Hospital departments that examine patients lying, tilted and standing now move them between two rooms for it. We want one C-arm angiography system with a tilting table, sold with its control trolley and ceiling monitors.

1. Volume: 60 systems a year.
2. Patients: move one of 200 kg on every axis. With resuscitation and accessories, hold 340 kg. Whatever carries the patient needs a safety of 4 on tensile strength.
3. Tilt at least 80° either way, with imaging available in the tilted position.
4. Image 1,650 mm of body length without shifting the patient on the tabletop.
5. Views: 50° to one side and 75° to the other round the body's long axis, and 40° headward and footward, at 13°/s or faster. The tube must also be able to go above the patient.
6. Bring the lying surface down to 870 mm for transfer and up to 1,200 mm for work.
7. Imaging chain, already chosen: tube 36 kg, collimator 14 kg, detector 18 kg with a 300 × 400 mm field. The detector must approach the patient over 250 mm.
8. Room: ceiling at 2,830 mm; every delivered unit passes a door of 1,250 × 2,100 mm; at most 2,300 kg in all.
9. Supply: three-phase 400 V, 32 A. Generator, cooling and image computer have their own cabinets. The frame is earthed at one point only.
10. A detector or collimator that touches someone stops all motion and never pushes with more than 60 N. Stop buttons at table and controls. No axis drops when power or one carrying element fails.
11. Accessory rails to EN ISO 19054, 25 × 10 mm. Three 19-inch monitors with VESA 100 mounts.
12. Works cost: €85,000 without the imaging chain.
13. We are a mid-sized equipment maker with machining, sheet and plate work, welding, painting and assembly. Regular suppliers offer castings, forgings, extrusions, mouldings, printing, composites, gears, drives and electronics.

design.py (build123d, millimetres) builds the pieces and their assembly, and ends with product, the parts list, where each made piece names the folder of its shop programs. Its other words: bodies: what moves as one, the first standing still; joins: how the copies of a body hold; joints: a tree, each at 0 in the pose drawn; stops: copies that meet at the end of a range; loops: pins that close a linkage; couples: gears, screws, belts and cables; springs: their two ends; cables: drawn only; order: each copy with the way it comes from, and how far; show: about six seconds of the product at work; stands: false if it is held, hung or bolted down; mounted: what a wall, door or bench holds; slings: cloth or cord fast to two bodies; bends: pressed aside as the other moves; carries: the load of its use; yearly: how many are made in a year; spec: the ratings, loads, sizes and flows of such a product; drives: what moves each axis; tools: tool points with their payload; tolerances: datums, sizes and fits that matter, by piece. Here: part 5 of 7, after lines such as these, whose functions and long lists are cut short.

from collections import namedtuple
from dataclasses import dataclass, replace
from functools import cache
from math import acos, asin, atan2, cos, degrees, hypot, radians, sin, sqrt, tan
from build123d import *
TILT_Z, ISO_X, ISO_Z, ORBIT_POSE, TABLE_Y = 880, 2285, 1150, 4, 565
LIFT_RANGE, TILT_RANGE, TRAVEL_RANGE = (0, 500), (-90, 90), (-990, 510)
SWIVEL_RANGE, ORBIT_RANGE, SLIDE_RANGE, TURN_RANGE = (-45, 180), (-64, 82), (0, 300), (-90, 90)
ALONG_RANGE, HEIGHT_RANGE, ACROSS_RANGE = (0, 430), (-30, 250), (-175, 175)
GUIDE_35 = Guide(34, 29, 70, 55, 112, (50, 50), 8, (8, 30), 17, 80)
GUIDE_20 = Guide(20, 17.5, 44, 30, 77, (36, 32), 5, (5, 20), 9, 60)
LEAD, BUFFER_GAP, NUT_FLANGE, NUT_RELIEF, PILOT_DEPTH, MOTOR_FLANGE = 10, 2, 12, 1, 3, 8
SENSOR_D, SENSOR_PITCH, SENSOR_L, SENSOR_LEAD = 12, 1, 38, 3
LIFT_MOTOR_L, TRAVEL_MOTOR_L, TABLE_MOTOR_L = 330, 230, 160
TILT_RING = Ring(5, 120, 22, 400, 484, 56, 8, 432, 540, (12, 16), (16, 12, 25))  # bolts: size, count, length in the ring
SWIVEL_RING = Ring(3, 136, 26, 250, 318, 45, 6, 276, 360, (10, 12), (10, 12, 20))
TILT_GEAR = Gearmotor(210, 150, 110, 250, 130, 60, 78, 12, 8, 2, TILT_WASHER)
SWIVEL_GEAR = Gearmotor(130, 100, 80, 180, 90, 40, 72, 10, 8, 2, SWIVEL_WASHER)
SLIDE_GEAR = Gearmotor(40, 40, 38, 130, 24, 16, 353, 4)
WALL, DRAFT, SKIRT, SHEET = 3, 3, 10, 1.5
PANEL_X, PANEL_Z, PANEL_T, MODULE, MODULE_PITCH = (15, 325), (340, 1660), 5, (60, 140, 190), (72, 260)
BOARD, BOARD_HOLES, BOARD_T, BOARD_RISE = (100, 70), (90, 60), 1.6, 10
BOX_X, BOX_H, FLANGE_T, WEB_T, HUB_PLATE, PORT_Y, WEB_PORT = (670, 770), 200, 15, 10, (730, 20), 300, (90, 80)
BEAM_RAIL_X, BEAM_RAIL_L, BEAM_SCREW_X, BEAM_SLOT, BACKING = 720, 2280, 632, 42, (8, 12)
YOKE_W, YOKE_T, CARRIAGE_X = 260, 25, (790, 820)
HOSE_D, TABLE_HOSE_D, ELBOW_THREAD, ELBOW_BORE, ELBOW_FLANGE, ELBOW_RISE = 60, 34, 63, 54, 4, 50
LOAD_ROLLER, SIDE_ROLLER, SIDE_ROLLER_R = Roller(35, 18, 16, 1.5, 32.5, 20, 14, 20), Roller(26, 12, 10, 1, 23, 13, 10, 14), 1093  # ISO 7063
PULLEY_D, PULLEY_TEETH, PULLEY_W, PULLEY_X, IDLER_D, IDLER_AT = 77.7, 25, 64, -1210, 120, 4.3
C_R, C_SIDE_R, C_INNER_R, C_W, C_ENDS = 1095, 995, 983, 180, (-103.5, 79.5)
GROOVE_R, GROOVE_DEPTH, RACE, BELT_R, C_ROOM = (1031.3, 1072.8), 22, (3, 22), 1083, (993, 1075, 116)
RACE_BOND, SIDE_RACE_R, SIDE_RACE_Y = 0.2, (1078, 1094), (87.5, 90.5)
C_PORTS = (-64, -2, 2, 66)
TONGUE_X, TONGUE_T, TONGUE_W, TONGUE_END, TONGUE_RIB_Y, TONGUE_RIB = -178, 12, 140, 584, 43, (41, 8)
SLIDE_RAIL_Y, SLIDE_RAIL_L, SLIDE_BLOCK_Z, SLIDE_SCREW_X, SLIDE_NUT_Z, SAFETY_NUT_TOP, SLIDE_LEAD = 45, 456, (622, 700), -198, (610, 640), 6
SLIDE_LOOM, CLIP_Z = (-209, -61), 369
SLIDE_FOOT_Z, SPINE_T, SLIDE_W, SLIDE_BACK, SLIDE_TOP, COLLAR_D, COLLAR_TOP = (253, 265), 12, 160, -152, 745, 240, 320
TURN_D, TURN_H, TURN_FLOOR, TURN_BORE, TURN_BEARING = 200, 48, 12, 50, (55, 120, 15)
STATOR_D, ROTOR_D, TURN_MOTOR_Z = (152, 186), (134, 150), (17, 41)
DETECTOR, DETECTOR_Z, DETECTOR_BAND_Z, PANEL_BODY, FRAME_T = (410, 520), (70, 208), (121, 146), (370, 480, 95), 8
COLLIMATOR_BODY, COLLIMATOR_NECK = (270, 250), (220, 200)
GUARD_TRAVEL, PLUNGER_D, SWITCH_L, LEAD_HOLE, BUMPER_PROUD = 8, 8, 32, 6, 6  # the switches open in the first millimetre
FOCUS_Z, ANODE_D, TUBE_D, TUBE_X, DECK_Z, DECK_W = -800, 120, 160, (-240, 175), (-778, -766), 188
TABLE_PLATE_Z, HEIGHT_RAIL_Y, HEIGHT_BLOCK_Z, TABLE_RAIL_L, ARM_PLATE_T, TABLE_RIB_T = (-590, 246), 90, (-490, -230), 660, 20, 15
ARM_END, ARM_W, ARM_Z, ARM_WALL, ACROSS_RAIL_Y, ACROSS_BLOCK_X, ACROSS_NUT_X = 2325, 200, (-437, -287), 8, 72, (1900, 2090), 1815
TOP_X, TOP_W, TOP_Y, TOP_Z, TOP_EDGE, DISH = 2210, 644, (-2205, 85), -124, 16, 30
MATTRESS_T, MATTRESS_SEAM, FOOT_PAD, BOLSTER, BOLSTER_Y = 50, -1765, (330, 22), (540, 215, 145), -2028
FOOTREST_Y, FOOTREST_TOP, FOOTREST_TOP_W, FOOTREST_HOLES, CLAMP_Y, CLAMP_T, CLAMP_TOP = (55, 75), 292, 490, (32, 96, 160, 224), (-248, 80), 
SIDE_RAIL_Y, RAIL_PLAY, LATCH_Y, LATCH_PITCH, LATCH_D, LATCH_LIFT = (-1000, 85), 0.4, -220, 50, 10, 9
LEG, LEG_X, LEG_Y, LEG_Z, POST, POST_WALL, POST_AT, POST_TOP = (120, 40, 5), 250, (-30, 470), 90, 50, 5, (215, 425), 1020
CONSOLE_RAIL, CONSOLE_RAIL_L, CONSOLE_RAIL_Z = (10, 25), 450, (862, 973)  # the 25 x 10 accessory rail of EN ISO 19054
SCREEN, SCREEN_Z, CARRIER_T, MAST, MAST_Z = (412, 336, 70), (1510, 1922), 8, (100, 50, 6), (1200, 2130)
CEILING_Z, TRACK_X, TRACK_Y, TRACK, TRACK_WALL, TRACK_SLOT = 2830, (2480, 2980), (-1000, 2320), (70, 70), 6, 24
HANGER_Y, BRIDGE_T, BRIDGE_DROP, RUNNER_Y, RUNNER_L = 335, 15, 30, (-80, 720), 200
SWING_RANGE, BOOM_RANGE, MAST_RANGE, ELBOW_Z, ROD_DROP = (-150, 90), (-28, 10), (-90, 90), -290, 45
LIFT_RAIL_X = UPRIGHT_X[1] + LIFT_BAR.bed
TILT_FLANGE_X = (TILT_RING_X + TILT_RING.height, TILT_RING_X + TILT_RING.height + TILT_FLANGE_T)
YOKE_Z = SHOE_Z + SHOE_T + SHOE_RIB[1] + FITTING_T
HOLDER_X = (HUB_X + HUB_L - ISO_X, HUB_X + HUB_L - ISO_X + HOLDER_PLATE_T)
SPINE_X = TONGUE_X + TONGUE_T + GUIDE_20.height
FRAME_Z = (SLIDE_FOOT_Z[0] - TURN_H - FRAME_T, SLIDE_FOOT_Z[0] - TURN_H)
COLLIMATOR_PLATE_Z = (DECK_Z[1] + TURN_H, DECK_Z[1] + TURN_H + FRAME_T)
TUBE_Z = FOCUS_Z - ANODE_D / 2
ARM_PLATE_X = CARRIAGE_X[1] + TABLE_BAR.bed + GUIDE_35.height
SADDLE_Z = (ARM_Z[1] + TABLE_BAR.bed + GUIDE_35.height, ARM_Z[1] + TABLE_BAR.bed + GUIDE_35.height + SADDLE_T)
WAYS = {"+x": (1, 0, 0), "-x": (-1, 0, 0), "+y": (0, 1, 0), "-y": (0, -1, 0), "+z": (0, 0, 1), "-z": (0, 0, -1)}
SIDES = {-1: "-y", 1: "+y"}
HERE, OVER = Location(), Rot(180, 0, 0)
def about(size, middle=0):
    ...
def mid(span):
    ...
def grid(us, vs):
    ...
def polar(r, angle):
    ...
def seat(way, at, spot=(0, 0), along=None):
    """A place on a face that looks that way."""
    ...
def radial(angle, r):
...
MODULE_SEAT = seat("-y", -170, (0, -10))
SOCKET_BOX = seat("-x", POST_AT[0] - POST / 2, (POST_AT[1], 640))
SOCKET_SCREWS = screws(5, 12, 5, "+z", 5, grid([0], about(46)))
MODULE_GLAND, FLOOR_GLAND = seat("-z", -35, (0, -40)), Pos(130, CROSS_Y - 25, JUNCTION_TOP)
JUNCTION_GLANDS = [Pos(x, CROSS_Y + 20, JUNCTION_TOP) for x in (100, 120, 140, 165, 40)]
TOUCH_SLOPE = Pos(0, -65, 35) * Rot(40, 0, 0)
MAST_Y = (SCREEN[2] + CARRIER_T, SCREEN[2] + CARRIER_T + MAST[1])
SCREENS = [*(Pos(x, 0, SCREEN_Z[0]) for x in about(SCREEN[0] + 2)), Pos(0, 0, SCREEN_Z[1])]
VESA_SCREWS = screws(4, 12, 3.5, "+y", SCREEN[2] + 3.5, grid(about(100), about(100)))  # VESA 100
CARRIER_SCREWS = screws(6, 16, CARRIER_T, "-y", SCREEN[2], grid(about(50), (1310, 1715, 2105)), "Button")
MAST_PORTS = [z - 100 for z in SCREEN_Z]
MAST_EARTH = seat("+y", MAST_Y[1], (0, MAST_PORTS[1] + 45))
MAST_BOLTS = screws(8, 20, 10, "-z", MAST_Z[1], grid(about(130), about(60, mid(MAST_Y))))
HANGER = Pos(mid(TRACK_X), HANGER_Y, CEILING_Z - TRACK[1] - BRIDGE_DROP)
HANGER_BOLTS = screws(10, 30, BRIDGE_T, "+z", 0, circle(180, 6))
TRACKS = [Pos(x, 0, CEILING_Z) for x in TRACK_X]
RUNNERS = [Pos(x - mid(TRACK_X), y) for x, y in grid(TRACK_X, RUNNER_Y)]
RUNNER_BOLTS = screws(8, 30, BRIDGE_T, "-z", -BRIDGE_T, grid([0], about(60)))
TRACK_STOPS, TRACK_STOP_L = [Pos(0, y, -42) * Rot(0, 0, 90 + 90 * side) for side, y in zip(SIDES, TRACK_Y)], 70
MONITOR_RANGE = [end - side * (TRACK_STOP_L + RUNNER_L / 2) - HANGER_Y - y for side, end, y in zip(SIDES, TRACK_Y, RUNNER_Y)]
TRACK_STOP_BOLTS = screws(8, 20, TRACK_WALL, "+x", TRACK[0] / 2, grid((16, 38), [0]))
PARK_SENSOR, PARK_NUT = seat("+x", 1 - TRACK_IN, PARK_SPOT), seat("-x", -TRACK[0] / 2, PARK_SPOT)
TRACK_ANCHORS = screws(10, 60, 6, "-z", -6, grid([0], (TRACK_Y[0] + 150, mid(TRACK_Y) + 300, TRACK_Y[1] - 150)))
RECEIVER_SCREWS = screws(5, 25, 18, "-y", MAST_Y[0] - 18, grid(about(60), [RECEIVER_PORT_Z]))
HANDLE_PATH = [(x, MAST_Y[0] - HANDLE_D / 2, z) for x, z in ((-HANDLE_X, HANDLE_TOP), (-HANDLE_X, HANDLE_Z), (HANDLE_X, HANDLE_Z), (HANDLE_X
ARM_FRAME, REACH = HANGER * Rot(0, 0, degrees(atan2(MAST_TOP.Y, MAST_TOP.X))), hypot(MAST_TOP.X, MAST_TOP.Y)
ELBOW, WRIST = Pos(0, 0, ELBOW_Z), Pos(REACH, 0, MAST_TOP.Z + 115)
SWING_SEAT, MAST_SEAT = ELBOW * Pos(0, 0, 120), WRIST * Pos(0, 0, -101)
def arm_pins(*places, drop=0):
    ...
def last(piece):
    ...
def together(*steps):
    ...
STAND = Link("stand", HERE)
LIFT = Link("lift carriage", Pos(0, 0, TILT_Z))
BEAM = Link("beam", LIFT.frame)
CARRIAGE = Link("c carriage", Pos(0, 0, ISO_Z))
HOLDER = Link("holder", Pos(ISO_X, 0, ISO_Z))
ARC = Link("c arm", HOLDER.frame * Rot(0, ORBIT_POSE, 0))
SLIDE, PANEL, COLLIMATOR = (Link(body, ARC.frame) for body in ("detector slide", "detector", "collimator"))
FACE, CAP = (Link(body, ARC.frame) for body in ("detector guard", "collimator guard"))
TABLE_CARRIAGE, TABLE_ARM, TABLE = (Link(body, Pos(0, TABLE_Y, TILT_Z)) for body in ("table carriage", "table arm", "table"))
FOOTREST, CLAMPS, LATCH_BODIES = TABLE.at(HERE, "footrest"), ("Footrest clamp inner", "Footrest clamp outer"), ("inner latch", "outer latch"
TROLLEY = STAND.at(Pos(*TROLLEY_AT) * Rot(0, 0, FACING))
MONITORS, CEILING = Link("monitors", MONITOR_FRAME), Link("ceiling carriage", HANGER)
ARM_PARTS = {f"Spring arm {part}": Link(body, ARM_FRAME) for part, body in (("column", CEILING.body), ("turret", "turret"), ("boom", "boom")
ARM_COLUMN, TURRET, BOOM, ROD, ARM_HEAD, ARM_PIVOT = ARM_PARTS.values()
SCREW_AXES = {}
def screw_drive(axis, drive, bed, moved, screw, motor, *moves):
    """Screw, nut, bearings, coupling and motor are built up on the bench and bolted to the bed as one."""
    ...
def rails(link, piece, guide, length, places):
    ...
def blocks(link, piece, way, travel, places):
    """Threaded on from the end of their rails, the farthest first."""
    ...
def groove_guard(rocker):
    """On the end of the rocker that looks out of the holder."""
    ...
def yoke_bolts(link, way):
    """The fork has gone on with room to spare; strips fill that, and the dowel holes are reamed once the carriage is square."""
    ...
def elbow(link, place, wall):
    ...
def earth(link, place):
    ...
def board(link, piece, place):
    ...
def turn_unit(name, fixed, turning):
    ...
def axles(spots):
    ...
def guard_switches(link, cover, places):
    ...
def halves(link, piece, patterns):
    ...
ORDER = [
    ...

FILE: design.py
    *HOLDER.aside("c with bogies", "+x", 400, [
        ARC.fit("C profile", "+x", 50),
        *(ARC.fit(race, way, 40, Pos(0, side * y), glue="C profile-1")
          for race, y in (("Inner race", (C_W - RACE[1]) / 2), ("Outer race", (C_W - RACE[1]) / 2), ("Side race", mid(SIDE_RACE_Y))) for side, way in SIDES.items()),
        *ARC.fit_each("Trim weight", "+z", 120, (C_BOTTOM, C_TOP)),
        *ARC.screw(*(bolts.moved(C_BOTTOM, C_TOP) for bolts in WEIGHT_BOLTS)),
        {**ARC.fit("Orbit tape", "-x", 50, glue="C profile-1"), "in_place": "wound"},
        *ARC.fit_each("C buffer", "+z", 20, C_BUFFERS, glue="C profile-1"),
        *ARC.fit_each("Belt comb", "+z", 30, BELT_CLAMPS),
        {**ARC.fit("Orbit belt", "-x", 50, *BELTS), "in_place": "wound"},
        *ARC.fit_each("Belt clamp", "+z", 30, BELT_CLAMPS),
        *ARC.screw(BELT_SCREWS.moved(*BELT_CLAMPS)),
        *(step for k, link in enumerate(map(HOLDER.at, ROCKERS), 1) for step in link.aside(f"rocker {k}", "+z", 50, [
            link.fit("Rocker", "+z", 50),
            link.fit("Side roller nut", "+z", 30, SIDE_SEAT * Pos(0, 0, -SIDE_ROLLER.grip) * OVER),
            link.fit("Side roller", "+x", 80, SIDE_SEAT),
            link.fit("Load roller", "-z", 40, *LOAD_SEATS),
            link.fit("Load roller nut", "+z", 30, *(place * Pos(0, 0, -LOAD_ROLLER.grip) * OVER for place in LOAD_SEATS)),
            *groove_guard(link),
        ])),
        *HOLDER.fit_each("Rocker tie", "-x", 100, ROCKERS[:2]),
        *HOLDER.screw(TIE_BOLTS.moved(*ROCKERS)),
    ]),
    *(HOLDER.fit("Thrust washer", "+z" if place.position.Z > 0 else "-z", 400, place * Pos(0, 0, ROCKER_T)) for place in ROCKERS),
    *axles(PIVOTS),
    *HOLDER.fit_each("Holder wrap", "+z", 300, (HERE, OVER)),
    *HOLDER.screw(WRAP_SCREWS.moved(HERE, OVER)),
    *HOLDER.fit_each("Spacer M5x40", "+z", 20, CAP_STUDS.moved(HERE, OVER).seats),
    *HOLDER.fit_each("Holder cap", "+y", 150, (HERE, OVER)),
    *HOLDER.screw(CAP_SCREWS.moved(HERE, OVER)),
    *ARC.fit_each("Cover bar", "+z", 50, COVER_BARS),
    *ARC.fit_each("Tube cover bar", "+z", 50, [TUBE_COVER_BAR]),
    *ARC.screw(BAR_BOLTS.moved(*COVER_BARS, TUBE_COVER_BAR)),
    *earth(ARC, C_EARTH),

    *ARC.aside("tube end", "+x", 400, [
        ARC.fit("Tube bridge", "+z", 50),
        *turn_unit("collimator turn", ARC.at(COLLIMATOR_TURN), COLLIMATOR.at(COLLIMATOR_TURN)),
        together(ARC.fit("Tube housing", "-z", 300), ARC.fit("Tube insert", "-z", 300, seat("+x", 0, (0, TUBE_Z)))),
        *ARC.screw(TUBE_BOLTS),
    ]),
    *ARC.screw(END_BOLTS.moved(C_BOTTOM)),
    *ARC.fit_each("Spacer M5x15", "+z", 20, [place for studs in BRIDGE_STUDS for place in studs.seats]),
    COLLIMATOR.fit("Collimator plate", "+z", 50),
    *COLLIMATOR.screw(TURN_OUTPUT.moved(COLLIMATOR_TURN)),
    COLLIMATOR.fit("Collimator", "+z", 50),
    *COLLIMATOR.screw(COLLIMATOR_BOLTS),
    *halves(ARC, "Tube cover", TUBE_COVER_SCREWS),
    ARC.fit("Tube end cap", "+x", 80),
    *ARC.screw(TUBE_CAP_SCREWS),
    COLLIMATOR.fit("Collimator skirt", "+z", 250),
    *COLLIMATOR.screw(SKIRT_SCREWS),
    COLLIMATOR.fit("Collimator bumper", "+z", 100, glue="Collimator skirt-1"),
    *guard_switches(COLLIMATOR, CAP, CAP_SWITCHES),
    CAP.fit("Collimator cap", "+z", 80),
    *CAP.screw_sealed(COLLIMATOR_CAP_SCREWS),  # on its rubber washers a guard tips, so that a push on a corner works the switch there
    CAP.fit("Dose meter", "+z", 50, glue="Collimator cap-1"),

    *ARC.at(C_TOP).aside("slide", "+z", 200, [
        SLIDE.fit("Slide foot", "+z", 50),
        SLIDE.fit("Slide spine", "+z", 50, weld="Slide foot-1"),  # TIG welds
        SLIDE.fit("Slide rib", "+x", 250, *(Pos(SPINE_X + SPINE_T, y, SLIDE_FOOT_Z[1]) for y in about(64)), weld=["Slide foot-1", "Slide spine-1"]),
        *rails(SLIDE, "Slide rail", GUIDE_20, SLIDE_RAIL_L, SLIDE_RAILS),
        *blocks(ARC, "Guide block 20", "+z", 200, SLIDE_BLOCKS),
        *turn_unit("detector turn", SLIDE.at(DETECTOR_TURN), PANEL.at(DETECTOR_TURN)),
        together(together(ARC.fit("Slide nut", "-x", 200), SLIDE.at(SLIDE_MOTOR, "slide screw").fit("Slide screw", "-x", 200)), SLIDE.fit("Slide motor", "-x", 200, SLIDE_MOTOR)),
        *SLIDE.screw(SLIDE_MOTOR_BOLTS),
        *ARC.aside("tongue", "+z", 250, [
            ARC.fit("Tongue", "+x", 50),
            ARC.fit("Tongue rib", "-x", 50, *(Pos(0, y) for y in about(2 * TONGUE_RIB_Y)), weld="Tongue-1"),
            ARC.fit("Tongue foot", "-x", 50, TONGUE_FOOT, weld=["Tongue rib-1", "Tongue rib-2"]),
        ]),
        *ARC.screw(SLIDE_BLOCK_SCREWS),
        ARC.then(*ARC.screw(SLIDE_NUT_SCREWS), ("+x", 300)),
    ]),
    *ARC.screw(END_BOLTS.moved(C_TOP), BAR_BOLTS.moved(TONGUE_FOOT)),
    {**ARC.fit("Top end cap", "+x", 60), "from": ARC.at(C_TOP).move([], "+z", 0)["from"]},
    *ARC.screw(TOP_CAP_SCREWS),
    *SLIDE.aside("duct", "-x", 100, [SLIDE.fit("Slide duct", "-x", 50), SLIDE.fit("Cable clip", "+x", 80), *SLIDE.screw(CLIP_SCREW)]),
    *SLIDE.screw(*DUCT_SCREWS),
    ARC.fit("Slide housing head", "-y", 200),
    ARC.fit("Cover bar", "+y", 200, TIE_BAR),
    *ARC.screw(GUSSET_SCREWS[-1]),
    ARC.fit("Slide housing foot", "+y", 200),
    *ARC.screw(GUSSET_SCREWS[1]),
    SLIDE.fit("Slide cover", "+z", 520),
    *SLIDE.screw(*SLIDE_COVER_SCREWS.values()),
    PANEL.fit("Detector cover", "-z", 80),
    PANEL.fit("Detector frame", "-z", 80),
    PANEL.then(*PANEL.screw(TURN_OUTPUT.moved(DETECTOR_TURN)), ("-z", 70), ("-y", 600)),
    *PANEL.screw(DETECTOR_COVER_SCREWS),
    PANEL.fit("Flat detector", "-z", 80),
    *PANEL.screw(DETECTOR_BOLTS),
    PANEL.fit("Detector bumper", "-z", 100, glue="Flat detector-1"),
    *guard_switches(PANEL, FACE, FACE_SWITCHES),
    FACE.fit("Detector face", "-z", 80),
    *FACE.screw_sealed(FACE_SCREWS),
    PANEL.fit("Scatter grid", "-y", 520, snap="Flat detector-1"),
    *PANEL.fit_each("Membrane key", "+z", 20, KEYS, glue="Detector cover-1"),
    *PANEL.fit_each("Release key", "+z", 20, RELEASE_KEYS, glue="Detector cover-1"),
    ARC.fit("Cable housing head", "-y", 200),
    *ARC.aside("cable housing", "+y", 200, [ARC.fit("Cable housing foot", "+y", 50), *elbow(ARC, HUMP_ELBOW, WALL)]),
    *ARC.screw(*HUMP_SCREWS.values()),

    *TABLE_CARRIAGE.aside("table carriage", "+x", 300, [
        TABLE_CARRIAGE.fit("Table plate", "+x", 50),
        TABLE_CARRIAGE.fit("Yoke", "-x", 50, HERE, OVER, weld="Table plate-1"),
        TABLE_CARRIAGE.fit("Table rib", "-x", 150, *(Pos(CARRIAGE_X[0], y, -YOKE_Z - YOKE_T) for y in about(140)), weld=["Table plate-1", "Yoke-4"]),
        TABLE_CARRIAGE.fit("Table rail bar", "+x", 50, *HEIGHT_RAILS, weld="Table plate-1"),
        TABLE_CARRIAGE.fit("Table post", "+x", 50, *(seat("+x", CARRIAGE_X[1], spot) for spot in TABLE_POSTS), weld="Table plate-1"),
        *rails(TABLE_CARRIAGE, "Table rail", GUIDE_35, TABLE_RAIL_L, HEIGHT_RAILS),
        *blocks(TABLE_ARM, "Guide block 35", "-z", 420, HEIGHT_BLOCKS),
        *screw_drive("table height", HEIGHT_DRIVE, TABLE_CARRIAGE, TABLE_ARM.body, "Table height screw", "Table motor"),
        *board(TABLE_CARRIAGE, "Sensor board", TABLE_BOARD),
        *earth(TABLE_CARRIAGE, TABLE_PLATE_EARTH),
        TABLE_CARRIAGE.fit("Hose flange", "-x", 50, TABLE_HOSE_FLANGE),
        *TABLE_CARRIAGE.screw(HOSE_FLANGE_SCREWS.moved(TABLE_HOSE_FLANGE)),
    ]),
    *yoke_bolts(TABLE_CARRIAGE, "+y"),
    *TABLE_ARM.aside("table arm", "+x", 200, [
        TABLE_ARM.fit("Arm plate", "+x", 50),
        TABLE_ARM.fit("Arm root", "+x", 50, weld="Arm plate-1"),  # full penetration, welded from inside and outside while its front is open
        TABLE_ARM.fit("Table arm", "+x", 50, weld="Arm root-1"),  # butt weld
        TABLE_ARM.fit("Table rail bar", "+z", 50, *ACROSS_RAILS, weld="Table arm-1"),
    ]),
    *TABLE_ARM.screw(HEIGHT_BLOCK_SCREWS, HEIGHT_NUT_SCREWS),
    *(TABLE_ARM.fit(piece, "+x", 50, glue=["Arm root-1", "Table hood-1"]) for piece in ("Upper bellows", "Lower bellows")),  # self-adhesive hook-and-loop strips
    TABLE_CARRIAGE.fit("Table hood", "+x", 1600),
    TABLE_CARRIAGE.fit("Table hood back", "-x", 50),
    *TABLE_CARRIAGE.screw(TABLE_HOOD_SCREWS, TABLE_BACK_SCREWS),
    *rails(TABLE_ARM, "Table rail", GUIDE_35, TABLE_RAIL_L, ACROSS_RAILS),
    *screw_drive("table across", ACROSS_DRIVE, TABLE_ARM, TABLE.body, "Table across screw", "Table motor"),
    *blocks(TABLE, "Guide block 35", "+x", 520, ACROSS_BLOCKS),
    TABLE_ARM.fit("Arm hood", "+z", 120),
    *TABLE_ARM.screw(ARM_HOOD_SCREWS),
    *TABLE.aside("saddle", "+z", 250, [
        TABLE.fit("Saddle", "+z", 50),
        TABLE.fit("Nose plate", "-z", 50),
        *TABLE.screw(NOSE_BOLTS),
        *earth(TABLE, NOSE_EARTH),
        TABLE.fit("Stop panel", "+x", 50, STOP_PANEL),
        *TABLE.screw(STOP_PANEL_SCREWS.moved(STOP_PANEL)),
    ]),
    *TABLE.screw(ACROSS_BLOCK_SCREWS, ACROSS_NUT_SCREWS),
    *halves(TABLE, "Sleeve", SLEEVE_SCREWS),
    TABLE.at(STOP_PANEL).fit("Stop button", "+z", 30, PANEL_SEATS[0]),
    TABLE.at(STOP_PANEL).fit("Panel socket", "+z", 30, *PANEL_SEATS[1:]),
    TABLE.fit("Table base", "+z", 50),
    *TABLE.screw(BASE_SCREWS),
    TABLE.fit("Tabletop", "+z", 100),
    *TABLE.screw(TOP_BOLTS),
    *FOOTREST.aside("footrest", "-y", CLAMP_Y[1] - TOP_Y[0], [
        FOOTREST.fit("Footrest", "+z", 50),
        *(FOOTREST.fit(piece, way, 50, place) for piece, way, place in zip(CLAMPS, ("-x", "+x"), CLAMP_SIDES)),
        *FOOTREST.screw(*FOOTREST_BOLTS),
        *(FOOTREST.fit("Footrest grip", "+z", 50, place * GRIP_AT, glue=last(piece)) for piece, place in zip(CLAMPS, CLAMP_SIDES)),
    ]),
    *(together(FOOTREST.fit("Latch sleeve", "+z", 120, place), FOOTREST.at(place, body).fit("Latch pin", "+z", 120)) for body, place in zip(LATCH_BODIES, LATCHES)),
    TABLE.fit("Head mattress", "+z", 60, glue="Tabletop-1"),  # both hold by self-adhesive hook-and-loop strips, and peel off
    TABLE.fit("Body mattress", "+z", 60, glue="Tabletop-1"),
    TABLE.at(HERE, "foot pad").fit("Foot pad", "+z", 60),
    TABLE.fit("Bolster", "+z", 60, rests="Head mattress-1"),

    *TROLLEY.aside("trolley", "+z", 50, [
        TROLLEY.fit("Trolley cross", "+z", 50),
        TROLLEY.fit("Trolley leg", "+z", 50, Pos(-LEG_X, 0), Pos(LEG_X, 0), weld="Trolley cross-1"),
        TROLLEY.fit("Trolley post", "+z", 50, weld="Trolley leg-2"),
        TROLLEY.fit("Console rail", "-y", 50, *(Pos(0, 0, z) for z in CONSOLE_RAIL_Z), weld="Trolley post-1"),
        TROLLEY.fit("Push handle", "-y", 100, weld="Trolley post-1"),
        TROLLEY.fit("Pedal tray", "-y", 300, weld="Trolley cross-1"),
        TROLLEY.fit("Tray cheek", "-y", 300, *(Pos(x, 0) for x in about(PEDAL_TRAY_W + TRAY_CHEEK_T)), weld="Pedal tray-1"),
        *(together(TROLLEY.fit("Castor", "-z", 30, place), TROLLEY.at(HERE, f"castor {k}").fit("Castor wheel", "-z", 30, place * CASTOR_AXLE)) for k, place in enumerate(CASTORS, 1)),
        *(TROLLEY.then(TROLLEY.fit("Castor nut", "+z", 12, Pos(place.position) * Pos(0, 0, LEG[2])), ("-y" if place.position.Y < CROSS_Y else "+y", 80)) for place in CASTORS),
        *(step for k, x in enumerate(about(2 * LEG_X), 1) for step in TROLLEY.fit_each(
            "Leg plug", "+z", 30, [seat(way, y, (x, LEG_Z + LEG[1] / 2)) for way, y in zip(SIDES.values(), LEG_Y)], press=f"Trolley leg-{k}")),  # they grip by ribs
        TROLLEY.fit("Junction box", "+z", 50),
        TROLLEY.fit("Socket box", "-x", 50, SOCKET_BOX),
        *TROLLEY.screw(JUNCTION_SCREWS, SOCKET_SCREWS.moved(SOCKET_BOX)),
        TROLLEY.fit("Foot switch", "+z", 250, Pos(0, 125, PEDAL_TRAY_Z + PEDAL_TRAY_T), rests="Pedal tray-1"),
        TROLLEY.fit("Joystick module", "-y", 100, *CONSOLES[0]),
        TROLLEY.fit("Touch console", "+z", 100, CONSOLES[1][1]),
        TROLLEY.at(CONSOLES[1][1] * TOUCH_SLOPE).fit("Touch screen", "+z", 20, glue="Touch console-1"),
        *TROLLEY.screw(CONSOLE_SCREW.moved(*CONSOLES[0], *CONSOLES[1])),
        *TROLLEY.fit_each("Cable gland", "+z", 20, JUNCTION_GLANDS),
        TROLLEY.then(TROLLEY.fit("Cable gland", "-z", 80, *(place * MODULE_GLAND for place in CONSOLES[0])), ("-y", 600)),
        TROLLEY.fit("Floor cable gland", "+z", 20, FLOOR_GLAND),
        TROLLEY.fit("Stop button", "-y", 30, *(place * MODULE_SEAT for place in CONSOLES[0][::2])),
        TROLLEY.fit("Reset button", "-y", 30, CONSOLES[0][1] * MODULE_SEAT),
        TROLLEY.fit("Hand switch", "+z", 50, Pos(*POST_AT, POST_TOP), press="Trolley post-1"),  # it grips by ribs
    ]),

    STAND.fit("Ceiling track", "-z", 50, *TRACKS),
    STAND.fit("Ceiling anchor", "-z", 100, *TRACK_ANCHORS.moved(*TRACKS).seats),
    *CEILING.aside("ceiling carriage", "+y", 2300, [
        CEILING.fit("Ceiling bridge", "+z", 50),
        together(*(link.fit(piece, "-z", 50) for piece, link in ARM_PARTS.items())),
        CEILING.fit("Guided runner", "+z", 50, *RUNNERS[:2]),
        CEILING.fit("Track runner", "+z", 50, *RUNNERS[2:]),
        *CEILING.screw(HANGER_BOLTS, RUNNER_BOLTS.moved(*RUNNERS)),
    ]),
    *STAND.fit_each("Track stop", "-y", 100, [track * place for track in TRACKS for place in TRACK_STOPS]),
    *STAND.screw(TRACK_STOP_BOLTS.moved(*TRACK_STOPS).moved(*TRACKS)),
    STAND.fit("Limit sensor", "-x", 50, TRACKS[0] * PARK_SENSOR),
    STAND.fit("Sensor lock nut", "-x", 50, TRACKS[0] * PARK_NUT),
    *MONITORS.aside("mast", "-z", 50, [
        MONITORS.fit("Monitor mast", "+z", 50),
        MONITORS.fit("Mast flange", "+z", 50, weld="Monitor mast-1"),
        MONITORS.fit("Monitor handle", "-y", 50, weld="Monitor mast-1"),
        MONITORS.fit("Monitor guard", "-y", 200, weld="Monitor mast-1"),
        MONITORS.fit("Remote receiver", "-y", 50),
        *MONITORS.screw(RECEIVER_SCREWS),
        *earth(MONITORS, MAST_EARTH),
    ]),
    MONITORS.then(*MONITORS.screw(MAST_BOLTS), ("+y", 600)),
    MONITORS.fit("Warning lamp", "+z", 30, Pos(HANDLE_PATH[0]), Pos(HANDLE_PATH[-1]), glue="Monitor handle-1"),  # ribbed spigots, pushed in
    *MONITORS.aside("monitors", "-y", 100, [
        MONITORS.fit("Twin carrier", "+y", 50),
        MONITORS.fit("Monitor", "-y", 50, *SCREENS[:2]),
        *MONITORS.screw(VESA_SCREWS.moved(*SCREENS[:2])),
    ]),
    *MONITORS.aside("top monitor", "-y", 150, [MONITORS.fit("Top carrier", "+y", 50), MONITORS.fit("Monitor", "-y", 50, SCREENS[2]), *MONITORS.screw(VESA_SCREWS.moved(SCREENS[2]))]),
    *MONITORS.screw(CARRIER_SCREWS),
]


# ======== Joints and drives
def joint(name, kind, link, moves, place=HERE, span=None, **more):
    """The joint's axis is z of the place."""
    plane = Plane(link.frame * place)
    return {"name": name, "type": kind, "on": link.body, "moves": moves, "at": list(plane.origin), "axis": list(plane.z_dir), **({"range": list(span)} if span else {}), **more}


def both_stops(axis, *between):
    return [{"joint": axis, "at": end, "between": list(between)} for j in JOINTS if j["name"] == axis for end in j["range"]]


def drive(axis, by, rated, peak, speed, brake=True):
    return {"joint": axis, "by": by, "rated": rated, "peak": peak, "speed": speed, "brake": brake}

JOINTS = [
    joint("lift", "slide", STAND, LIFT.body, Pos(LIFT_RAIL_X, 0, TILT_Z), LIFT_RANGE),
    joint("tilt", "hinge", LIFT, BEAM.body, TILT_SEAT * Pos(0, 0, TILT_RING.height / 2), TILT_RANGE, after={"lift": 500, "table travel": ALONG_RANGE[1]}),
    joint("c travel", "slide", BEAM, CARRIAGE.body, seat("+y", 0, (BEAM_RAIL_X, 0)), TRAVEL_RANGE, after={"table travel": ALONG_RANGE[1]}),
    # The C turns over with its ray along the swivel axis: its arc then swings round the head end of the table
    joint("swivel", "hinge", CARRIAGE, HOLDER.body, SWIVEL_SEAT * Pos(0, 0, SWIVEL_RING.height / 2), SWIVEL_RANGE, after={"table travel": ALONG_RANGE[1], "table height": HEIGHT_RANGE[1], "c travel": TRAVEL_RANGE[0], "detector lift": SLIDE_RANGE[1], "orbit": ORBIT_RANGE[1]}),
    joint("orbit", "hinge", HOLDER, ARC.body, seat("+y", 0), ORBIT_RANGE, after={"table height": HEIGHT_RANGE[1], "detector lift": SLIDE_RANGE[1]}),
    joint("detector lift", "slide", ARC, SLIDE.body, Pos(SPINE_X, 0, mid(SLIDE_BLOCK_Z)), SLIDE_RANGE),
    joint("detector turn", "hinge", SLIDE, PANEL.body, Pos(0, 0, SLIDE_FOOT_Z[0] - TURN_H / 2), TURN_RANGE),
    joint("collimator turn", "hinge", ARC, COLLIMATOR.body, Pos(0, 0, DECK_Z[1] + TURN_H / 2), TURN_RANGE),
    joint("table travel", "slide", BEAM, TABLE_CARRIAGE.body, seat("+y", TABLE_Y, (BEAM_RAIL_X, 0)), ALONG_RANGE),
    joint("table height", "slide", TABLE_CARRIAGE, TABLE_ARM.body, Pos(ARM_PLATE_X - 30, 0, mid(HEIGHT_BLOCK_Z)), HEIGHT_RANGE),
    joint("table across", "slide", TABLE_ARM, TABLE.body, seat("+x", mid(ACROSS_BLOCK_X), (0, SADDLE_Z[0] - 30)), ACROSS_RANGE),
    joint("tilt pinion", "hinge", LIFT, "tilt pinion", TILT_SHAFT),
    joint("swivel pinion", "hinge", CARRIAGE, "swivel pinion", SWIVEL_SHAFT),
    joint("orbit pulley", "hinge", HOLDER, "orbit pulley", seat("+y", 0, (PULLEY_X, 0))),
    joint("slide screw", "hinge", SLIDE, "slide screw", SLIDE_MOTOR),
    joint("collimator guard", "slide", COLLIMATOR, CAP.body, CAP_SWITCHES[0] * Pos(0, 0, SWITCH_Z[1]), (-GUARD_TRAVEL, 0)),
    joint("detector guard", "slide", PANEL, FACE.body, FACE_SWITCHES[0] * Pos(0, 0, SWITCH_Z[1]), (-GUARD_TRAVEL, 0)),
    joint("foot pad", "slide", TABLE, "foot pad", Pos(TOP_X, -FOOT_PAD[0] / 2, TOP_Z), (0, 100), loose=True),
    joint("footrest", "slide", TABLE, FOOTREST.body, seat("+y", mid(CLAMP_Y), (TOP_X, mid(SIDE_RAIL_Z))), (SIDE_RAIL_Y[0] - CLAMP_Y[1], 0),
          after=dict.fromkeys(LATCH_BODIES, LATCH_LIFT), comes_out=True, holds_by=["Latch pin-1", "Tabletop-1"]),
    *(joint(body, "slide", FOOTREST, body, place, (0, LATCH_LIFT), holds_by=[f"Latch sleeve-{k}", f"Latch pin-{k}"]) for k, (body, place) in enumerate(zip(LATCH_BODIES, LATCHES), 1)),
    *(joint(f"castor {k}", "hinge", TROLLEY, f"castor {k}", place * CASTOR_AXLE, holds_by=[f"Castor-{k}", f"Castor wheel-{k}"]) for k, place in enumerate(CASTORS, 1)),
    joint("monitor travel", "slide", STAND, CEILING.body, HANGER * seat("+y", mid(RUNNER_Y), (0, BRIDGE_DROP)), MONITOR_RANGE, holds_by="hand"),
    joint("arm swing", "hinge", ARM_COLUMN, TURRET.body, SWING_SEAT, SWING_RANGE, holds_by=["Spring arm column-1", "Spring arm turret-1"]),
    joint("arm lift", "hinge", TURRET, BOOM.body, *arm_pins(ELBOW), BOOM_RANGE, after={"monitor travel": 600}, holds_by=["Spring arm turret-1", "Spring arm boom-1"]),
    joint("arm rod", "hinge", TURRET, ROD.body, *arm_pins(ELBOW, drop=ROD_DROP)),
    joint("arm head", "hinge", BOOM, ARM_HEAD.body, *arm_pins(WRIST)),
    joint("monitor turn", "hinge", ARM_HEAD, ARM_PIVOT.body, MAST_SEAT, MAST_RANGE, holds_by=["Spring arm head-1", "Spring arm pivot-1"]),
]
ROD_PIN = Plane(ARM_FRAME * arm_pins(WRIST, drop=ROD_DROP)[0])
COUPLES = [
    {"follows": "tilt pinion", "drive": "tilt", "ratio": -TILT_RING.teeth / TILT_RING.pinion_teeth, "between": ["Tilt pinion-1", "Tilt ring gear-1"]},
    {"follows": "swivel pinion", "drive": "swivel", "ratio": -SWIVEL_RING.teeth / SWIVEL_RING.pinion_teeth, "between": ["Swivel pinion-1", "Swivel ring gear-1"]},
    {"follows": "orbit pulley", "drive": "orbit", "between": ["Orbit pulley-1", "Orbit belt-1"], "belt": "Belt loop-1"},
    {"follows": "slide screw", "drive": "detector lift", "ratio": 360 / SLIDE_LEAD, "between": ["Slide screw-1", "Slide nut-1"], "unit": True},
]
STOPS = [
    {"joint": "detector lift", "at": SLIDE_RANGE[0], "between": ["Slide screw-1", "Slide nut-1"]},
    {"joint": "detector lift", "at": SLIDE_RANGE[1], "between": ["Slide motor-1", "Slide nut-1"]},
    *both_stops("collimator guard", "Guard plunger-1", "Guard switch-1"),
    *both_stops("detector guard", "Guard plunger-5", "Guard switch-5"),
    {"joint": "footrest", "at": 0, "between": ["Footrest clamp inner-1", "Tabletop-1"]},
    *(stop for k, body in enumerate(LATCH_BODIES, 1) for stop in both_stops(body, f"Latch pin-{k}", f"Latch sleeve-{k}")),
    *({"joint": "monitor travel", "at": end, "between": [f"Guided runner-{k}", f"Track stop-{k}"]} for k, end in enumerate(MONITOR_RANGE, 1)),
    *both_stops("arm swing", "Spring arm turret-1", "Spring arm column-1"),
    *both_stops("arm lift", "Spring arm boom-1", "Spring arm turret-1"),
    *both_stops("monitor turn", "Spring arm pivot-1", "Spring arm head-1"),
]
DRIVES = [
    drive("tilt", ["Tilt motor-1", "Tilt motor shaft-1"], 6300, 12000, 4.5),  # 3.2 N m x 4000 x 0.5
    drive("swivel", ["Swivel motor-1", "Swivel motor shaft-1"], 1500, 3000, 17),  # 2.4 N m x 1046 x 0.6
    drive("orbit", ["Orbit motor-1", "Orbit motor shaft-1"], 1400, 2800, 15.3),  # 1.6 N m x 1175 x 0.75; at the peak the belts pull 2600 N, and their teeth bear 4200
    drive("detector lift", ["Slide motor-1", "Slide screw-1"], 700, 1400, 80),  # 0.48 N m x 2.5 on a lead of 4, x 0.38
    drive("collimator turn", ["Turn stator-1", "Turn rotor-1"], 20, 40, 10, False),
    drive("detector turn", ["Turn stator-2", "Turn rotor-2"], 20, 40, 10, False),
]
# Thrust in N and speed in mm/s of the ball screw axes: motor torque x ratio on a lead of 10, x 0.85
for axis_name, thrust, speed in (("lift", 25000, 40), ("c travel", 5100, 150), ("table travel", 8500, 100), ("table height", 4700, 30), ("table across", 4700, 70)):
    bed, spindle, ball_nut, case, shaft, buffers = SCREW_AXES[axis_name]
    slide = next(j for j in JOINTS if j["name"] == axis_name)
    sense = round(Plane(bed.frame).z_dir.dot(Vector(slide["axis"])))
    JOINTS.append(joint(axis_name + " screw", "hinge", bed, axis_name + " screw"))
    COUPLES.append({"follows": axis_name + " screw", "drive": axis_name, "ratio": -sense * 360 / LEAD, "between": [spindle, ball_nut], "unit": True})
    STOPS += [{"joint": axis_name, "at": end, "between": [ball_nut, buffer]} for end, buffer in zip(slide["range"], buffers[::sense])]
    DRIVES.append(drive(axis_name, [case, shaft], thrust, 2 * thrust, speed))

# ======== Cables
_ = None  # in a corner: as in the one before


class Way(tuple):
    """Stations (body, point, heading) along a cable or a bundle."""

    def via(self, link, point, heading):
        """A free curve to a point of that link."""
        here, ahead = ((link.frame * Pos(point) * Pos(step)).position for step in ((0, 0, 0), WAYS.get(heading, heading)))
        return Way([*self, (link.body, here, (ahead - here).normalized())])

    def to(self, link, r, *corners):
        """Straight runs along that link, with bends of this radius."""
        spots = [tuple((link.frame.inverse() * Pos(self[-1][1])).position)]
        for corner in corners:
            spots.append(tuple(old if new is None else new for old, new in zip(spots[-1], corner)))
        way, runs = self, [Vector(b) - Vector(a) for a, b in zip(spots, spots[1:])]
        for spot, before, after in zip(spots[1:], runs, runs[1:]):
            reach = min(r * tan(radians(before.get_angle(after)) / 2), 0.49 * after.length, 0.98 * ((link.frame * Pos(spot)).position - way[-1][1]).length)
            for run, sense in ((before, -1), (after, 1)):
                way = way.via(link, Vector(spot) + run.normalized() * sense * reach, tuple(run))
        return way.via(link, spots[-1], tuple(runs[-1]))

    def lane(self, r, angle):
        """One cable's place in the bundle."""
        offset, stations = Plane((0, 0, 0), z_dir=self[0][2]).from_local_coords(polar(r, angle)), []
        for (body, point, heading), before in zip(self, self[:1] + self):
            mitre = (heading + before[2]).normalized()
            offset -= mitre * 2 * offset.dot(mitre)
            stations.append((body, point + offset, heading))
        return Way(stations)

    def then(self, other):
        return Way(self + other)

    def back(self):
        return Way((body, point, -heading) for body, point, heading in reversed(self))


def leaving(link, point, heading):
    return Way().via(link, point, heading)


def cable(d, way, finish="black rubber"):
    return {"d": d, "finish": finish, "through": [[body, [round(v, 2) for v in point], [round(v, 4) for v in heading]] for body, point, heading in way]}


def plug(module, end=1, depth=None):
    """A plug under (1) or on top (-1) of a module."""
    return (MODULES[module] * Pos(0, end * MODULE[2] / 2, depth or 30 + 12 * (module % 4) + 12 * (module // 4))).position


def from_module(way, module, depth=None):
    x, y, z = plug(module, 1, depth)
    return way.back().to(STAND, 28, (_, y, _), (_, _, z - 35), (x, _, _), (_, _, z)).back()


def from_inlet(way, gland):
    x, y, z = (INLET * Pos(INLET_GLANDS[gland], 0)).position
    return way.back().to(STAND, 45, (_, 450, _), (_, _, z), (x, _, _), (_, y, _)).back()


def on_board(place, x, y):
    return tuple((place * Pos(x, y, BOARD_T)).position)


def through_elbow(link, place):
    """From inside the cover out into the hose."""
    link = link.at(place)
    return leaving(link, (0, 0, -12), "+z").via(link, (0, 0, ELBOW_FLANGE), "+z").via(link, (ELBOW_RISE - ELBOW_FLANGE, 0, ELBOW_RISE), "+x")


def hose_end(link, place):
    return leaving(link.at(place), (ELBOW_RISE + 10, 0, ELBOW_RISE), "+x")


def inside_c(first, second):
    """In at one port of the C and out at another."""
    sense, r = (1 if second > first else -1), mid(C_ROOM[:2])
    way = leaving(ARC.at(radial(first, C_INNER_R)), (0, 0, 0), "-z")
    for angle in (*range(first + 3 * sense, second - 8 * sense, 15 * sense), second - 3 * sense):
        way = way.via(ARC.at(radial(angle, r)), (0, 0, 0), (-sense, 0, 0))
    return way.via(ARC.at(radial(second, C_INNER_R)), (0, 0, 0), "+z")


def motor_plug(drive, length):
    return tuple((drive.head * Pos(0, 0, -drive.size.block_l - length)).position)


def sensor_tail(link, place):
    return leaving(link.at(place), (0, 0, -SENSOR_L), "-z")


CHAIN = leaving(STAND, (70, 195, 1300), "+z").via(STAND, (70, 195, 1330), "+z").via(LIFT, (70, 92, 552), "-y").via(LIFT, (70, -10, 450), "-z").via(LIFT, (70, -10, 120), "-z")
TO_LIFT = leaving(STAND, (362, 340, 380), "-y").to(STAND, 70, (_, 195, _), (70, _, _), (_, _, 1200)).then(CHAIN)
TO_BEAM = TO_LIFT.to(LIFT, 70, (_, _, 0), (215, _, _)).via(BEAM, (TILT_FLANGE_X[0], 0, 0), "+x").via(BEAM, (640, 0, 0), "+x")
TO_BEAM_FOOT = TO_BEAM.to(BEAM, 55, (716, _, _), (_, PORT_Y, _), (660, _, _))
BEAM_HOSE = (
    hose_end(BEAM, BEAM_ELBOWS[0]).via(BEAM, (536, -PORT_Y, -240), "-z").via(BEAM, (536, -490, -430), "-y").via(BEAM, (536, -655, -335), (0, -1, 1.7))
    .via(BEAM, (536, -790, -20), "+z").then(hose_end(CARRIAGE, HOOD_ELBOW).back())
)
TO_HOOD = TO_BEAM.to(BEAM, 55, (716, _, _), (_, -PORT_Y, _), (605, _, _)).then(through_elbow(BEAM, BEAM_ELBOWS[0]) + BEAM_HOSE + through_elbow(CARRIAGE, HOOD_ELBOW).back())
TO_CARRIAGE = TO_HOOD.to(CARRIAGE, 50, (680, _, _), (_, *CARRIAGE_PORT), (CARRIAGE_ELBOW.position.X, _, _), (_, -50, _))
C_HOSE = (
    hose_end(CARRIAGE, CARRIAGE_ELBOW).via(CARRIAGE, (1255, 260, 105), "-z").via(CARRIAGE, (985, 275, -585), "-z").via(CARRIAGE, (1175, 270, -775), "+x")
    .via(HOLDER, (-920, 250, -585), "+z").then(hose_end(ARC, HUMP_ELBOW).back())
)
TO_C = TO_CARRIAGE.then(through_elbow(CARRIAGE, CARRIAGE_ELBOW) + C_HOSE + through_elbow(ARC, HUMP_ELBOW).back())
TO_TUBE = TO_C.then(inside_c(C_PORTS[1], C_PORTS[0])).via(ARC, (-360, 0, -815), "+x")
TO_GUSSET = TO_C.then(inside_c(C_PORTS[2], C_PORTS[3]))
TABLE_HOSE = (
    leaving(BEAM.at(BEAM_ELBOWS[1] * ELBOW_MOUTH), (0, 0, HOSE_SOCKET), "+z").via(BEAM, (536, 140, -380), "-z").via(BEAM, (536, 340, -610), "+y")
    .via(TABLE_CARRIAGE.at(TABLE_HOSE_FLANGE), (0, 0, HOSE_SOCKET), "-z")
)
TO_TABLE = through_elbow(BEAM, BEAM_ELBOWS[1]).then(TABLE_HOSE)


def inner(way, k):
    return way.lane(19.5, k * 360 / 11)


def outer(way, k):
    return way.lane(30, k * 40)


def in_slide(way, k):
    """A loop in the housing, down the duct beside the tongue's rib, and under the tongue to the front."""
    (x, y), (dx, dy) = SLIDE_LOOM, grid(about(9), about(10))[k]
    loop = way.via(ARC, (dx - 370, y + dy, 760), "-z").via(SLIDE, (-250, y + dy, 635 + dx), "+x")
    return loop.to(SLIDE, 30, (x + dx, _, _), (_, _, SLIDE_FOOT_Z[1] + 9.5 + dx), (-120, _, _))


def to_collimator(way, k):
    """Up through the deck, and twice round the turn unit like a clock spring, well outside the beam."""
    (x, y), turns = (DECK_PORT[0], DECK_PORT[1] + 5 * k), 2
    r, start, count = hypot(x, y) + 8, degrees(atan2(y, x)), 6 * turns
    way = way.via(ARC, (-280, 78 + 5 * k, -808), "+x").to(ARC, 21, (x, y, _), (_, _, DECK_Z[0] + 6))
    for n in range(1, count):
        angle = start + 360 * turns * n / count
        way = way.via(ARC if 2 * n < count else COLLIMATOR, (*polar(r, angle), DECK_Z[1] + 14 + 18 * n / count), (*polar(1, angle + 90), 0))
    return way.via(COLLIMATOR, (x, y, COLLIMATOR_PLATE_Z[1]), (*polar(1, start + 90), 1))


def guard_leads(link, switches, z, out, back, detour=()):
    """From the terminal through the four switches and the bumper in series, and back; they run at height z."""
    spots = [(place.position.X, place.position.Y, _) for place in switches]
    tails = [leaving(link.at(place), (0, 0, SWITCH_Z[0]), "-z") for place in switches]
    end, side = (_, _, (switches[0] * Pos(0, 0, SWITCH_Z[0])).position.Z), (switches[-1] * BUMPER_LEAD).position
    from_bumper = leaving(link, (side.X, (PANEL_BODY if link is PANEL else COLLIMATOR_NECK)[1] / 2, side.Z), "-y")
    return [
        tails[0].to(link, 6, (_, _, z), *out),
        *(tails[k].to(link, 6, (_, _, z), *detour * (k == 1), spots[k + 1], end) for k in range(3)),
        from_bumper.to(link, 6, spots[-1], end),
        from_bumper.to(link, 6, spots[-1], (_, _, z), *back),
    ]


def in_table_hood(k, side, x):
    return outer(TO_BEAM_FOOT, k).then(TO_TABLE.lane(9, 90 * k)).to(TABLE_CARRIAGE, 28, (852, _, _), (_, side * 40, -555), (x, side * 68, -594), (_, side * 142, _), (_, _, -480))


def into_arm(way, side, y):
    """A standing loop beside the guide blocks, then in at the arm's root."""
    loop = way.via(TABLE_CARRIAGE, (828, side * 142, -200), "+z").via(TABLE_ARM, (853, side * 142, -60), "+x").via(TABLE_ARM, (878, side * 142, -90), "-z")
    return loop.to(TABLE_ARM, 27, (_, _, mid(ARM_Z)), (_, y, _), (1000, _, _))


def through_arm(k, y):
    """With a loop in the arm's mouth, for the travel across."""
    way = into_arm(in_table_hood(k, -1, 828 + y), -1, y - 35)
    return way.to(TABLE_ARM, 40, (2280 - y, _, -400), (_, 60 - y, _), (2080 + y, _, -360), (_, y - 20, -330), (2200, _, _)).via(TABLE_ARM, (ARM_END - 20, y, -305), "+x")


def to_earth(way, link, place):
    return way.via(link.at(place), (5, 0, EARTH_SCREW.grip), "-z")


def from_gland(place):
    return leaving(TROLLEY.at(place), (0, 0, -8), "+z").via(TROLLEY.at(place), (0, 0, 35), "+z")


def lift_sensor_lead(place, y, depth):
    return from_module(sensor_tail(STAND, place).to(STAND, 12, (115, _, _), (_, y, _), (_, _, 322), (_, 235, _), (340, _, _), (_, 340, _)).back(), CONTROLLER, depth)


def beam_sensor_lead(place, socket):
    side, (x, y, z) = 1 if place.position.Z > 0 else -1, on_board(BEAM_BOARD, *socket)
    over_neck = [(_, -200, _), (_, -100, 92), (_, 100, _), (_, 200, 50)] * (place.position.Y < 0)
    return sensor_tail(BEAM, place).to(BEAM, 12, (_, _, 50 * side), *over_neck, (_, y, _), (_, _, z), (x, _, _))


def to_table_board(way, socket):
    x, y, z = on_board(TABLE_BOARD, *socket)
    return way.via(TABLE_CARRIAGE, (850, y, z - 12), "+z").via(TABLE_CARRIAGE, (x, y, z), "-x")


def jumper(a, b, depth):
    (x, y, z), (u, v, w) = plug(a, -1, depth), plug(b, -1, depth)
    return leaving(STAND, (x, y, z), "+z").to(STAND, 28, (_, _, z + 30), *[(340, _, _), (_, _, w + 30)] * (w != z), (u, _, _), (_, _, w))


def to_stop_board(way, socket):
    x, y, z = on_board(STOP_BOARD, *STOP_SOCKETS[socket])
    return way.back().to(STAND, 18, (_, y + 40, _), (x, _, z), (_, y, _))


CONTROLLER, CONTACTORS, SUPPLY, SAFETY = 11, (12, 13), 14, 15
MAINS, HIGH_VOLTAGE, COOLANT, IMAGING, CONTROLS = range(len(INLET_GLANDS))
TRUNK_SOCKET, SENSOR_SOCKETS = (-24, 28), [(-43, -13), (-28, -28), (28, -28), (43, -13)]
STOP_SOCKETS = {"controller": (0, -28), "table": (-24, 28), "trolley": (20, 28), "detector": (-43, 0), "collimator": (43, 0)}
MOTOR_WAYS = [  # in the order of their amplifiers
    leaving(STAND, motor_plug(LIFT_DRIVE, LIFT_MOTOR_L), "-z").to(STAND, 28, (_, _, 70), (_, 225, _), (_, _, 322), (330, _, _), (_, 340, _)).back(),
    outer(TO_LIFT, 0).to(LIFT, 28, (_, _, 70), (226, TILT_PINION_SPOT[0], _), (_, _, TILT_PINION_SPOT[1] + TILT_GEAR.side / 2 + TILT_GEAR.motor_l)),
    outer(TO_BEAM_FOOT, 1).to(BEAM, 28, (BEAM_SCREW_X, _, _), (610, 480, 60), (BEAM_SCREW_X, 990, _), (_, _, 140), motor_plug(TRAVEL_DRIVE, TRAVEL_MOTOR_L)),
    inner(TO_HOOD, 0).to(CARRIAGE, 28, (680, _, _), (740, -175, SWIVEL_PINION_SPOT[1]), (_, SWIVEL_PINION_SPOT[0] - SWIVEL_GEAR.side / 2 - SWIVEL_GEAR.motor_l, _)),
    inner(TO_HOOD, 1).via(CARRIAGE, (790, 0, 0), "+x").via(HOLDER, (HOLDER_X[0], -39, 0), "+x").to(HOLDER, 28, (-1240, _, _), (_, _, -250), (PULLEY_X, 78, _), (_, _, -190)),
    in_slide(inner(TO_GUSSET, 2), 0).to(SLIDE, 28, (-105, _, _), (-70, _, 285), (20, _, _), (_, 0, _), (SLIDE_SCREW_X + SLIDE_GEAR.side / 2 + SLIDE_GEAR.motor_l, _, _)),
    outer(TO_BEAM_FOOT, 2).to(BEAM, 28, (BEAM_SCREW_X, _, _), (_, 200, -78), (_, 90, -85), (_, _, -140), motor_plug(ALONG_DRIVE, TRAVEL_MOTOR_L)),
    in_table_hood(3, 1, 840).to(TABLE_CARRIAGE, 28, (_, _, 300), (860, 100, 402), (_, 0, _), motor_plug(HEIGHT_DRIVE, TABLE_MOTOR_L)),
    into_arm(in_table_hood(4, -1, 828), -1, -45).to(TABLE_ARM, 28, (1180, 0, _), (_, _, -245), motor_plug(ACROSS_DRIVE, TABLE_MOTOR_L)),
]
TURN_WAYS = [
    in_slide(inner(TO_GUSSET, 3), 2).to(SLIDE, 22, (-108, _, _), (-70, _, 305), (30, _, _), (82, 0, _), (_, _, SLIDE_FOOT_Z[0] - TURN_MOTOR_Z[0])),
    inner(TO_TUBE, 4).via(ARC, (-280, -82, -808), "+x").to(ARC, 22, (0, _, _), (_, _, DECK_Z[1] + TURN_MOTOR_Z[0])),
]
TRUNK_WAYS = [
    outer(TO_BEAM_FOOT, 7).via(BEAM, (630, 420, 0), "+y").via(BEAM, on_board(BEAM_BOARD, *TRUNK_SOCKET), "+x"),
    inner(TO_CARRIAGE, 5).to(CARRIAGE, 25, (_, 170, _), (_, _, -230), (_, -24, -330)).via(CARRIAGE, (880, -24, -400), "-z").via(CARRIAGE, on_board(CARRIAGE_BOARD, *TRUNK_SOCKET), "-x"),
    to_table_board(in_table_hood(5, 1, 852).via(TABLE_CARRIAGE, (852, 142, 80), "+z"), TRUNK_SOCKET),
]
SENSOR_WAYS = [
    *(lift_sensor_lead(place, y, depth) for place, y, depth in zip(LIFT_DRIVE.sensors, (-130, -120), (72, 80))),
    from_module(outer(TO_LIFT, 8).to(LIFT, 12, (_, _, 95), (255, 0, _), (_, _, TILT_SENSOR.position.Z)).then(sensor_tail(LIFT, TILT_SENSOR).back()), CONTROLLER, 88),
    *(beam_sensor_lead(place, socket) for place, socket in zip(TRAVEL_DRIVE.sensors + ALONG_DRIVE.sensors, SENSOR_SOCKETS)),
    sensor_tail(CARRIAGE, SWIVEL_SENSOR).to(CARRIAGE, 12, (765, _, _), (_, -180, 175), (900, _, _), (_, -215, 150), (_, _, -483), (_, -43, _), on_board(CARRIAGE_BOARD, *SENSOR_SOCKETS[0])),
    sensor_tail(HOLDER, ORBIT_SENSOR).to(HOLDER, 12, (-1230, _, _), (-1255, -38, 12), (HOLDER_X[0] - 40, _, _)).via(CARRIAGE, (800, -30, -20), "-x")
    .to(CARRIAGE, 12, (770, _, _), (_, -120, 40), (_, -170, 172), (905, _, _), (_, -220, 150), (_, _, -505), (_, -28, -498), on_board(CARRIAGE_BOARD, *SENSOR_SOCKETS[1])),
    *(to_table_board(leaving(TABLE_CARRIAGE, (824, 6, place.position.Z), "+y").to(TABLE_CARRIAGE, 12, (_, y, _), (850, _, _), (_, _, 92)), socket) for place, y, socket in zip(HEIGHT_DRIVE.sensors, (46, 51), SENSOR_SOCKETS)),
    *(to_table_board(into_arm(Way(), 1, y).to(TABLE_ARM, 12, (place.position.X, 0, _), (_, _, place.position.Z - SENSOR_L)).back().to(TABLE_CARRIAGE, 12, (_, _, -240), (_, 115, _), (_, _, 20), (850, 130, 60), (_, _, 85)), socket)
      for place, y, socket in zip(ACROSS_DRIVE.sensors, (40, 46), SENSOR_SOCKETS[2:])),
    sensor_tail(STAND, TRACKS[0] * PARK_SENSOR).to(STAND, 12, (TRACK_X[0] - 90, _, _), (_, _, CEILING_Z)),  # into the ceiling duct
]
CAP_TERMINAL = [(DECK_PORT[0], DECK_PORT[1] + 5, _), (_, _, COLLIMATOR_PLATE_Z[1])]
FACE_TERMINAL = [(_, GUARD_TERMINAL[1], _), (_, _, GUARD_TERMINAL[2] + 2), GUARD_TERMINAL]
GUARD_WAYS = [
    *guard_leads(PANEL, FACE_SWITCHES, mid(FRAME_Z), FACE_TERMINAL, FACE_TERMINAL),
    *guard_leads(COLLIMATOR, CAP_SWITCHES, mid(COLLIMATOR_PLATE_Z), [(_, 135, _), (DECK_PORT[0], _, _), *CAP_TERMINAL], CAP_TERMINAL, [(_, -135, _), (-100, _, _)]),
]
STOP_WAYS = {
    "table": through_arm(6, 0).via(TABLE.at(STOP_PANEL * PANEL_SEATS[0]), (0, 0, -15), "+z"),
    "trolley": from_inlet(leaving(STAND, (345, 400, 330), "-y"), CONTROLS).back(),
    "detector": in_slide(TO_GUSSET.lane(13, 70), 3).to(SLIDE, 15, (-108, _, _), (-70, _, 312), (-10, _, _), (_, 12, _), (_, _, 260)).via(PANEL, GUARD_TERMINAL, "-z"),
    "collimator": to_collimator(TO_TUBE.lane(13, 110), 1),
}
EARTH_WAYS = [
    to_earth(outer(TO_BEAM_FOOT, 0.5).via(BEAM, (635, 400, -50), "+y"), BEAM, BEAM_EARTH),
    to_earth(TO_CARRIAGE.lane(10, 90), CARRIAGE, CARRIAGE_EARTH),
    to_earth(TO_TUBE.lane(10, 270), ARC, C_EARTH),
    to_earth(in_table_hood(1.5, -1, 852).via(TABLE_CARRIAGE, (852, -142, 80), "+z"), TABLE_CARRIAGE, TABLE_PLATE_EARTH),
    to_earth(through_arm(2.5, 8), TABLE, NOSE_EARTH),
]
FLOOR_CABLE = (
    leaving(STAND.at(INLET), (INLET_GLANDS[CONTROLS], 0, 40), "+z").via(STAND, (420, 900, 14), (0.6, 0.8, 0)).via(STAND, (1648, 1419, 14), (1, 0.1, 0)).via(STAND, (2424, 1462, 14), (1, 0.2, 0))
    .via(STAND, (3120, 1694, 14), (1, 0.15, 0)).via(STAND, (3538, 1543, 14), (0.7, -0.7, 0)).via(STAND, (3613, 1345, 14), "-y").via(STAND, (3506, 1075, 14), (-0.8, -0.6, 0))
    .via(TROLLEY, (215, CROSS_Y - 25, 350), "-x").then(from_gland(FLOOR_GLAND).back())
)
FESTOON = leaving(STAND.at(TRACKS[1]), (0, -960, -TRACK[1]), "-z")
for spot, heading in (((-900, -480), "-z"), ((-600, -668), "+y"), ((-200, -260), (0, 0.4, 1)), ((-70, -TRACK[1] - 28), "+y"), ((70, -230), (0, 0.4, -1)), ((560, -470), "+y"), ((985, -240), "+z"), ((800, -150), "-y")):
    FESTOON = FESTOON.via(STAND.at(TRACKS[1], CEILING.body if spot[0] > -100 else STAND.body), (0, *spot), heading)

# Supply rails
#   400 V three-phase, 32 A, with earth: inlet > 16 A breaker and contactor 1 > contactor 2 > bus of the eleven amplifiers (5 A, 15 A peak each); breaker > 24 V supply
#   24 V, 20 A: supply > controller, safety controller, amplifiers (logic, brake outputs), sensor boards, trolley
#   From the cabinets, each by a cable from the wall duct to its own gland of the inlet: 125 kV with anode drive; coolant; imaging
#     (24 V and data of detector, collimator and dose meter, exposure request and X-ray enable). 230 V, 24 V and video come by the festoon.
#   Earth: inlet > stud on the column's foot > studs on beam, C carriage, C, table plate and table; the other links by their motors' cables,
#     the monitor mast by the festoon. The trolley carries 24 V only.
# Amplifiers 1 to 11: lift, tilt, C travel, swivel, orbit, detector lift, table travel, table height, table across, detector turn, collimator turn.
#   One hybrid cable to each motor carries phases (1.5 mm2), earth, brake and encoder; that of the detector lift also its limit switches and scale.
# Controller inputs: two lift limits and the tilt ring's read head; by a trunk each, the sensor boards in the beam (four limits),
#   in the C carriage (read heads of swivel ring and C) and in the table hood (four limits); joysticks, pedals and hand switch by the floor cable;
#   the keys on the detector by its data cable; the monitor carriage's park sensor by the ceiling and wall ducts, then with the imaging cable.
# Safety controller, in two channels from end to end. The stop board has a socket for each loop, and puts them in series.
#   Stop loop (buttons on table and trolley): it drops each contactor by an output of its own, safe torque off of all amplifiers by two more,
#     and X-ray enable; the brakes close by their springs. It stays off until both mirror contacts have closed and the reset button is pressed.
#   Guard loop (four switches and the bumper, on the detector and on the collimator): all axes stop within the guard's travel.
#     While a release key on the detector is held, they back off at creep speed.
# There is no fan: the stand is vented top and bottom.
CABLES = [
    cable(HOSE_D, BEAM_HOSE, "#c9ccbc plastic"),
    cable(HOSE_D, C_HOSE, "#c9ccbc plastic"),
    cable(TABLE_HOSE_D, TABLE_HOSE, "#c9ccbc plastic"),
    cable(76, CHAIN, "black plastic"),
    *(cable(9, from_module(way, k), "orange rubber") for k, way in enumerate(MOTOR_WAYS)),
    *(cable(7, from_module(way, k), "orange rubber") for k, way in enumerate(TURN_WAYS, len(MOTOR_WAYS))),
    *(cable(7, from_module(way, CONTROLLER, 30 + 12 * k), "#6b3f8f rubber") for k, way in enumerate(TRUNK_WAYS)),
    *(cable(4, way) for way in SENSOR_WAYS),
    *(cable(2, leaving(PANEL.at(place), (0, 0, 0), "-z").via(PANEL.at(place), (0, 0, -19), "-z")) for place in KEYS + RELEASE_KEYS),
    cable(5, to_earth(leaving(STAND.at(INLET), (INLET_GLANDS[MAINS], 12, 0), "-z"), STAND, STAND_EARTH), "green rubber"),
    *(cable(4, to_earth(way.back().to(STAND, 12, (_, 432, _), (_, _, 150)), STAND, STAND_EARTH), "green rubber") for way in EARTH_WAYS),
    cable(4, to_earth(leaving(MONITORS, (10, mid(MAST_Y) + 10, MAST_Z[1] + 10), "-z").to(MONITORS, 12, (_, _, MAST_PORTS[1] + 6), (_, MAST_Y[1] + 15, _)), MONITORS, MAST_EARTH), "green rubber"),
    *(cable(14, from_inlet(TO_TUBE.lane(7.5, 90 + 90 * side).via(ARC, (TUBE_X[0] - 25, 42 * side, TUBE_Z + 48), "+x"), HIGH_VOLTAGE), "grey rubber") for side in SIDES),  # high voltage

    *(cable(8, from_inlet(inner(TO_TUBE, 7 + side).via(ARC, (TUBE_X[0], 25 * side, TUBE_Z - 10), "+x"), COOLANT), "blue rubber") for side in SIDES),  # coolant
    cable(7, from_inlet(inner(TO_TUBE, 7).via(ARC, (TUBE_X[0], 0, TUBE_Z), "+x"), HIGH_VOLTAGE)),  # anode drive
    cable(7, from_inlet(to_collimator(inner(TO_TUBE, 9), -1), IMAGING)),
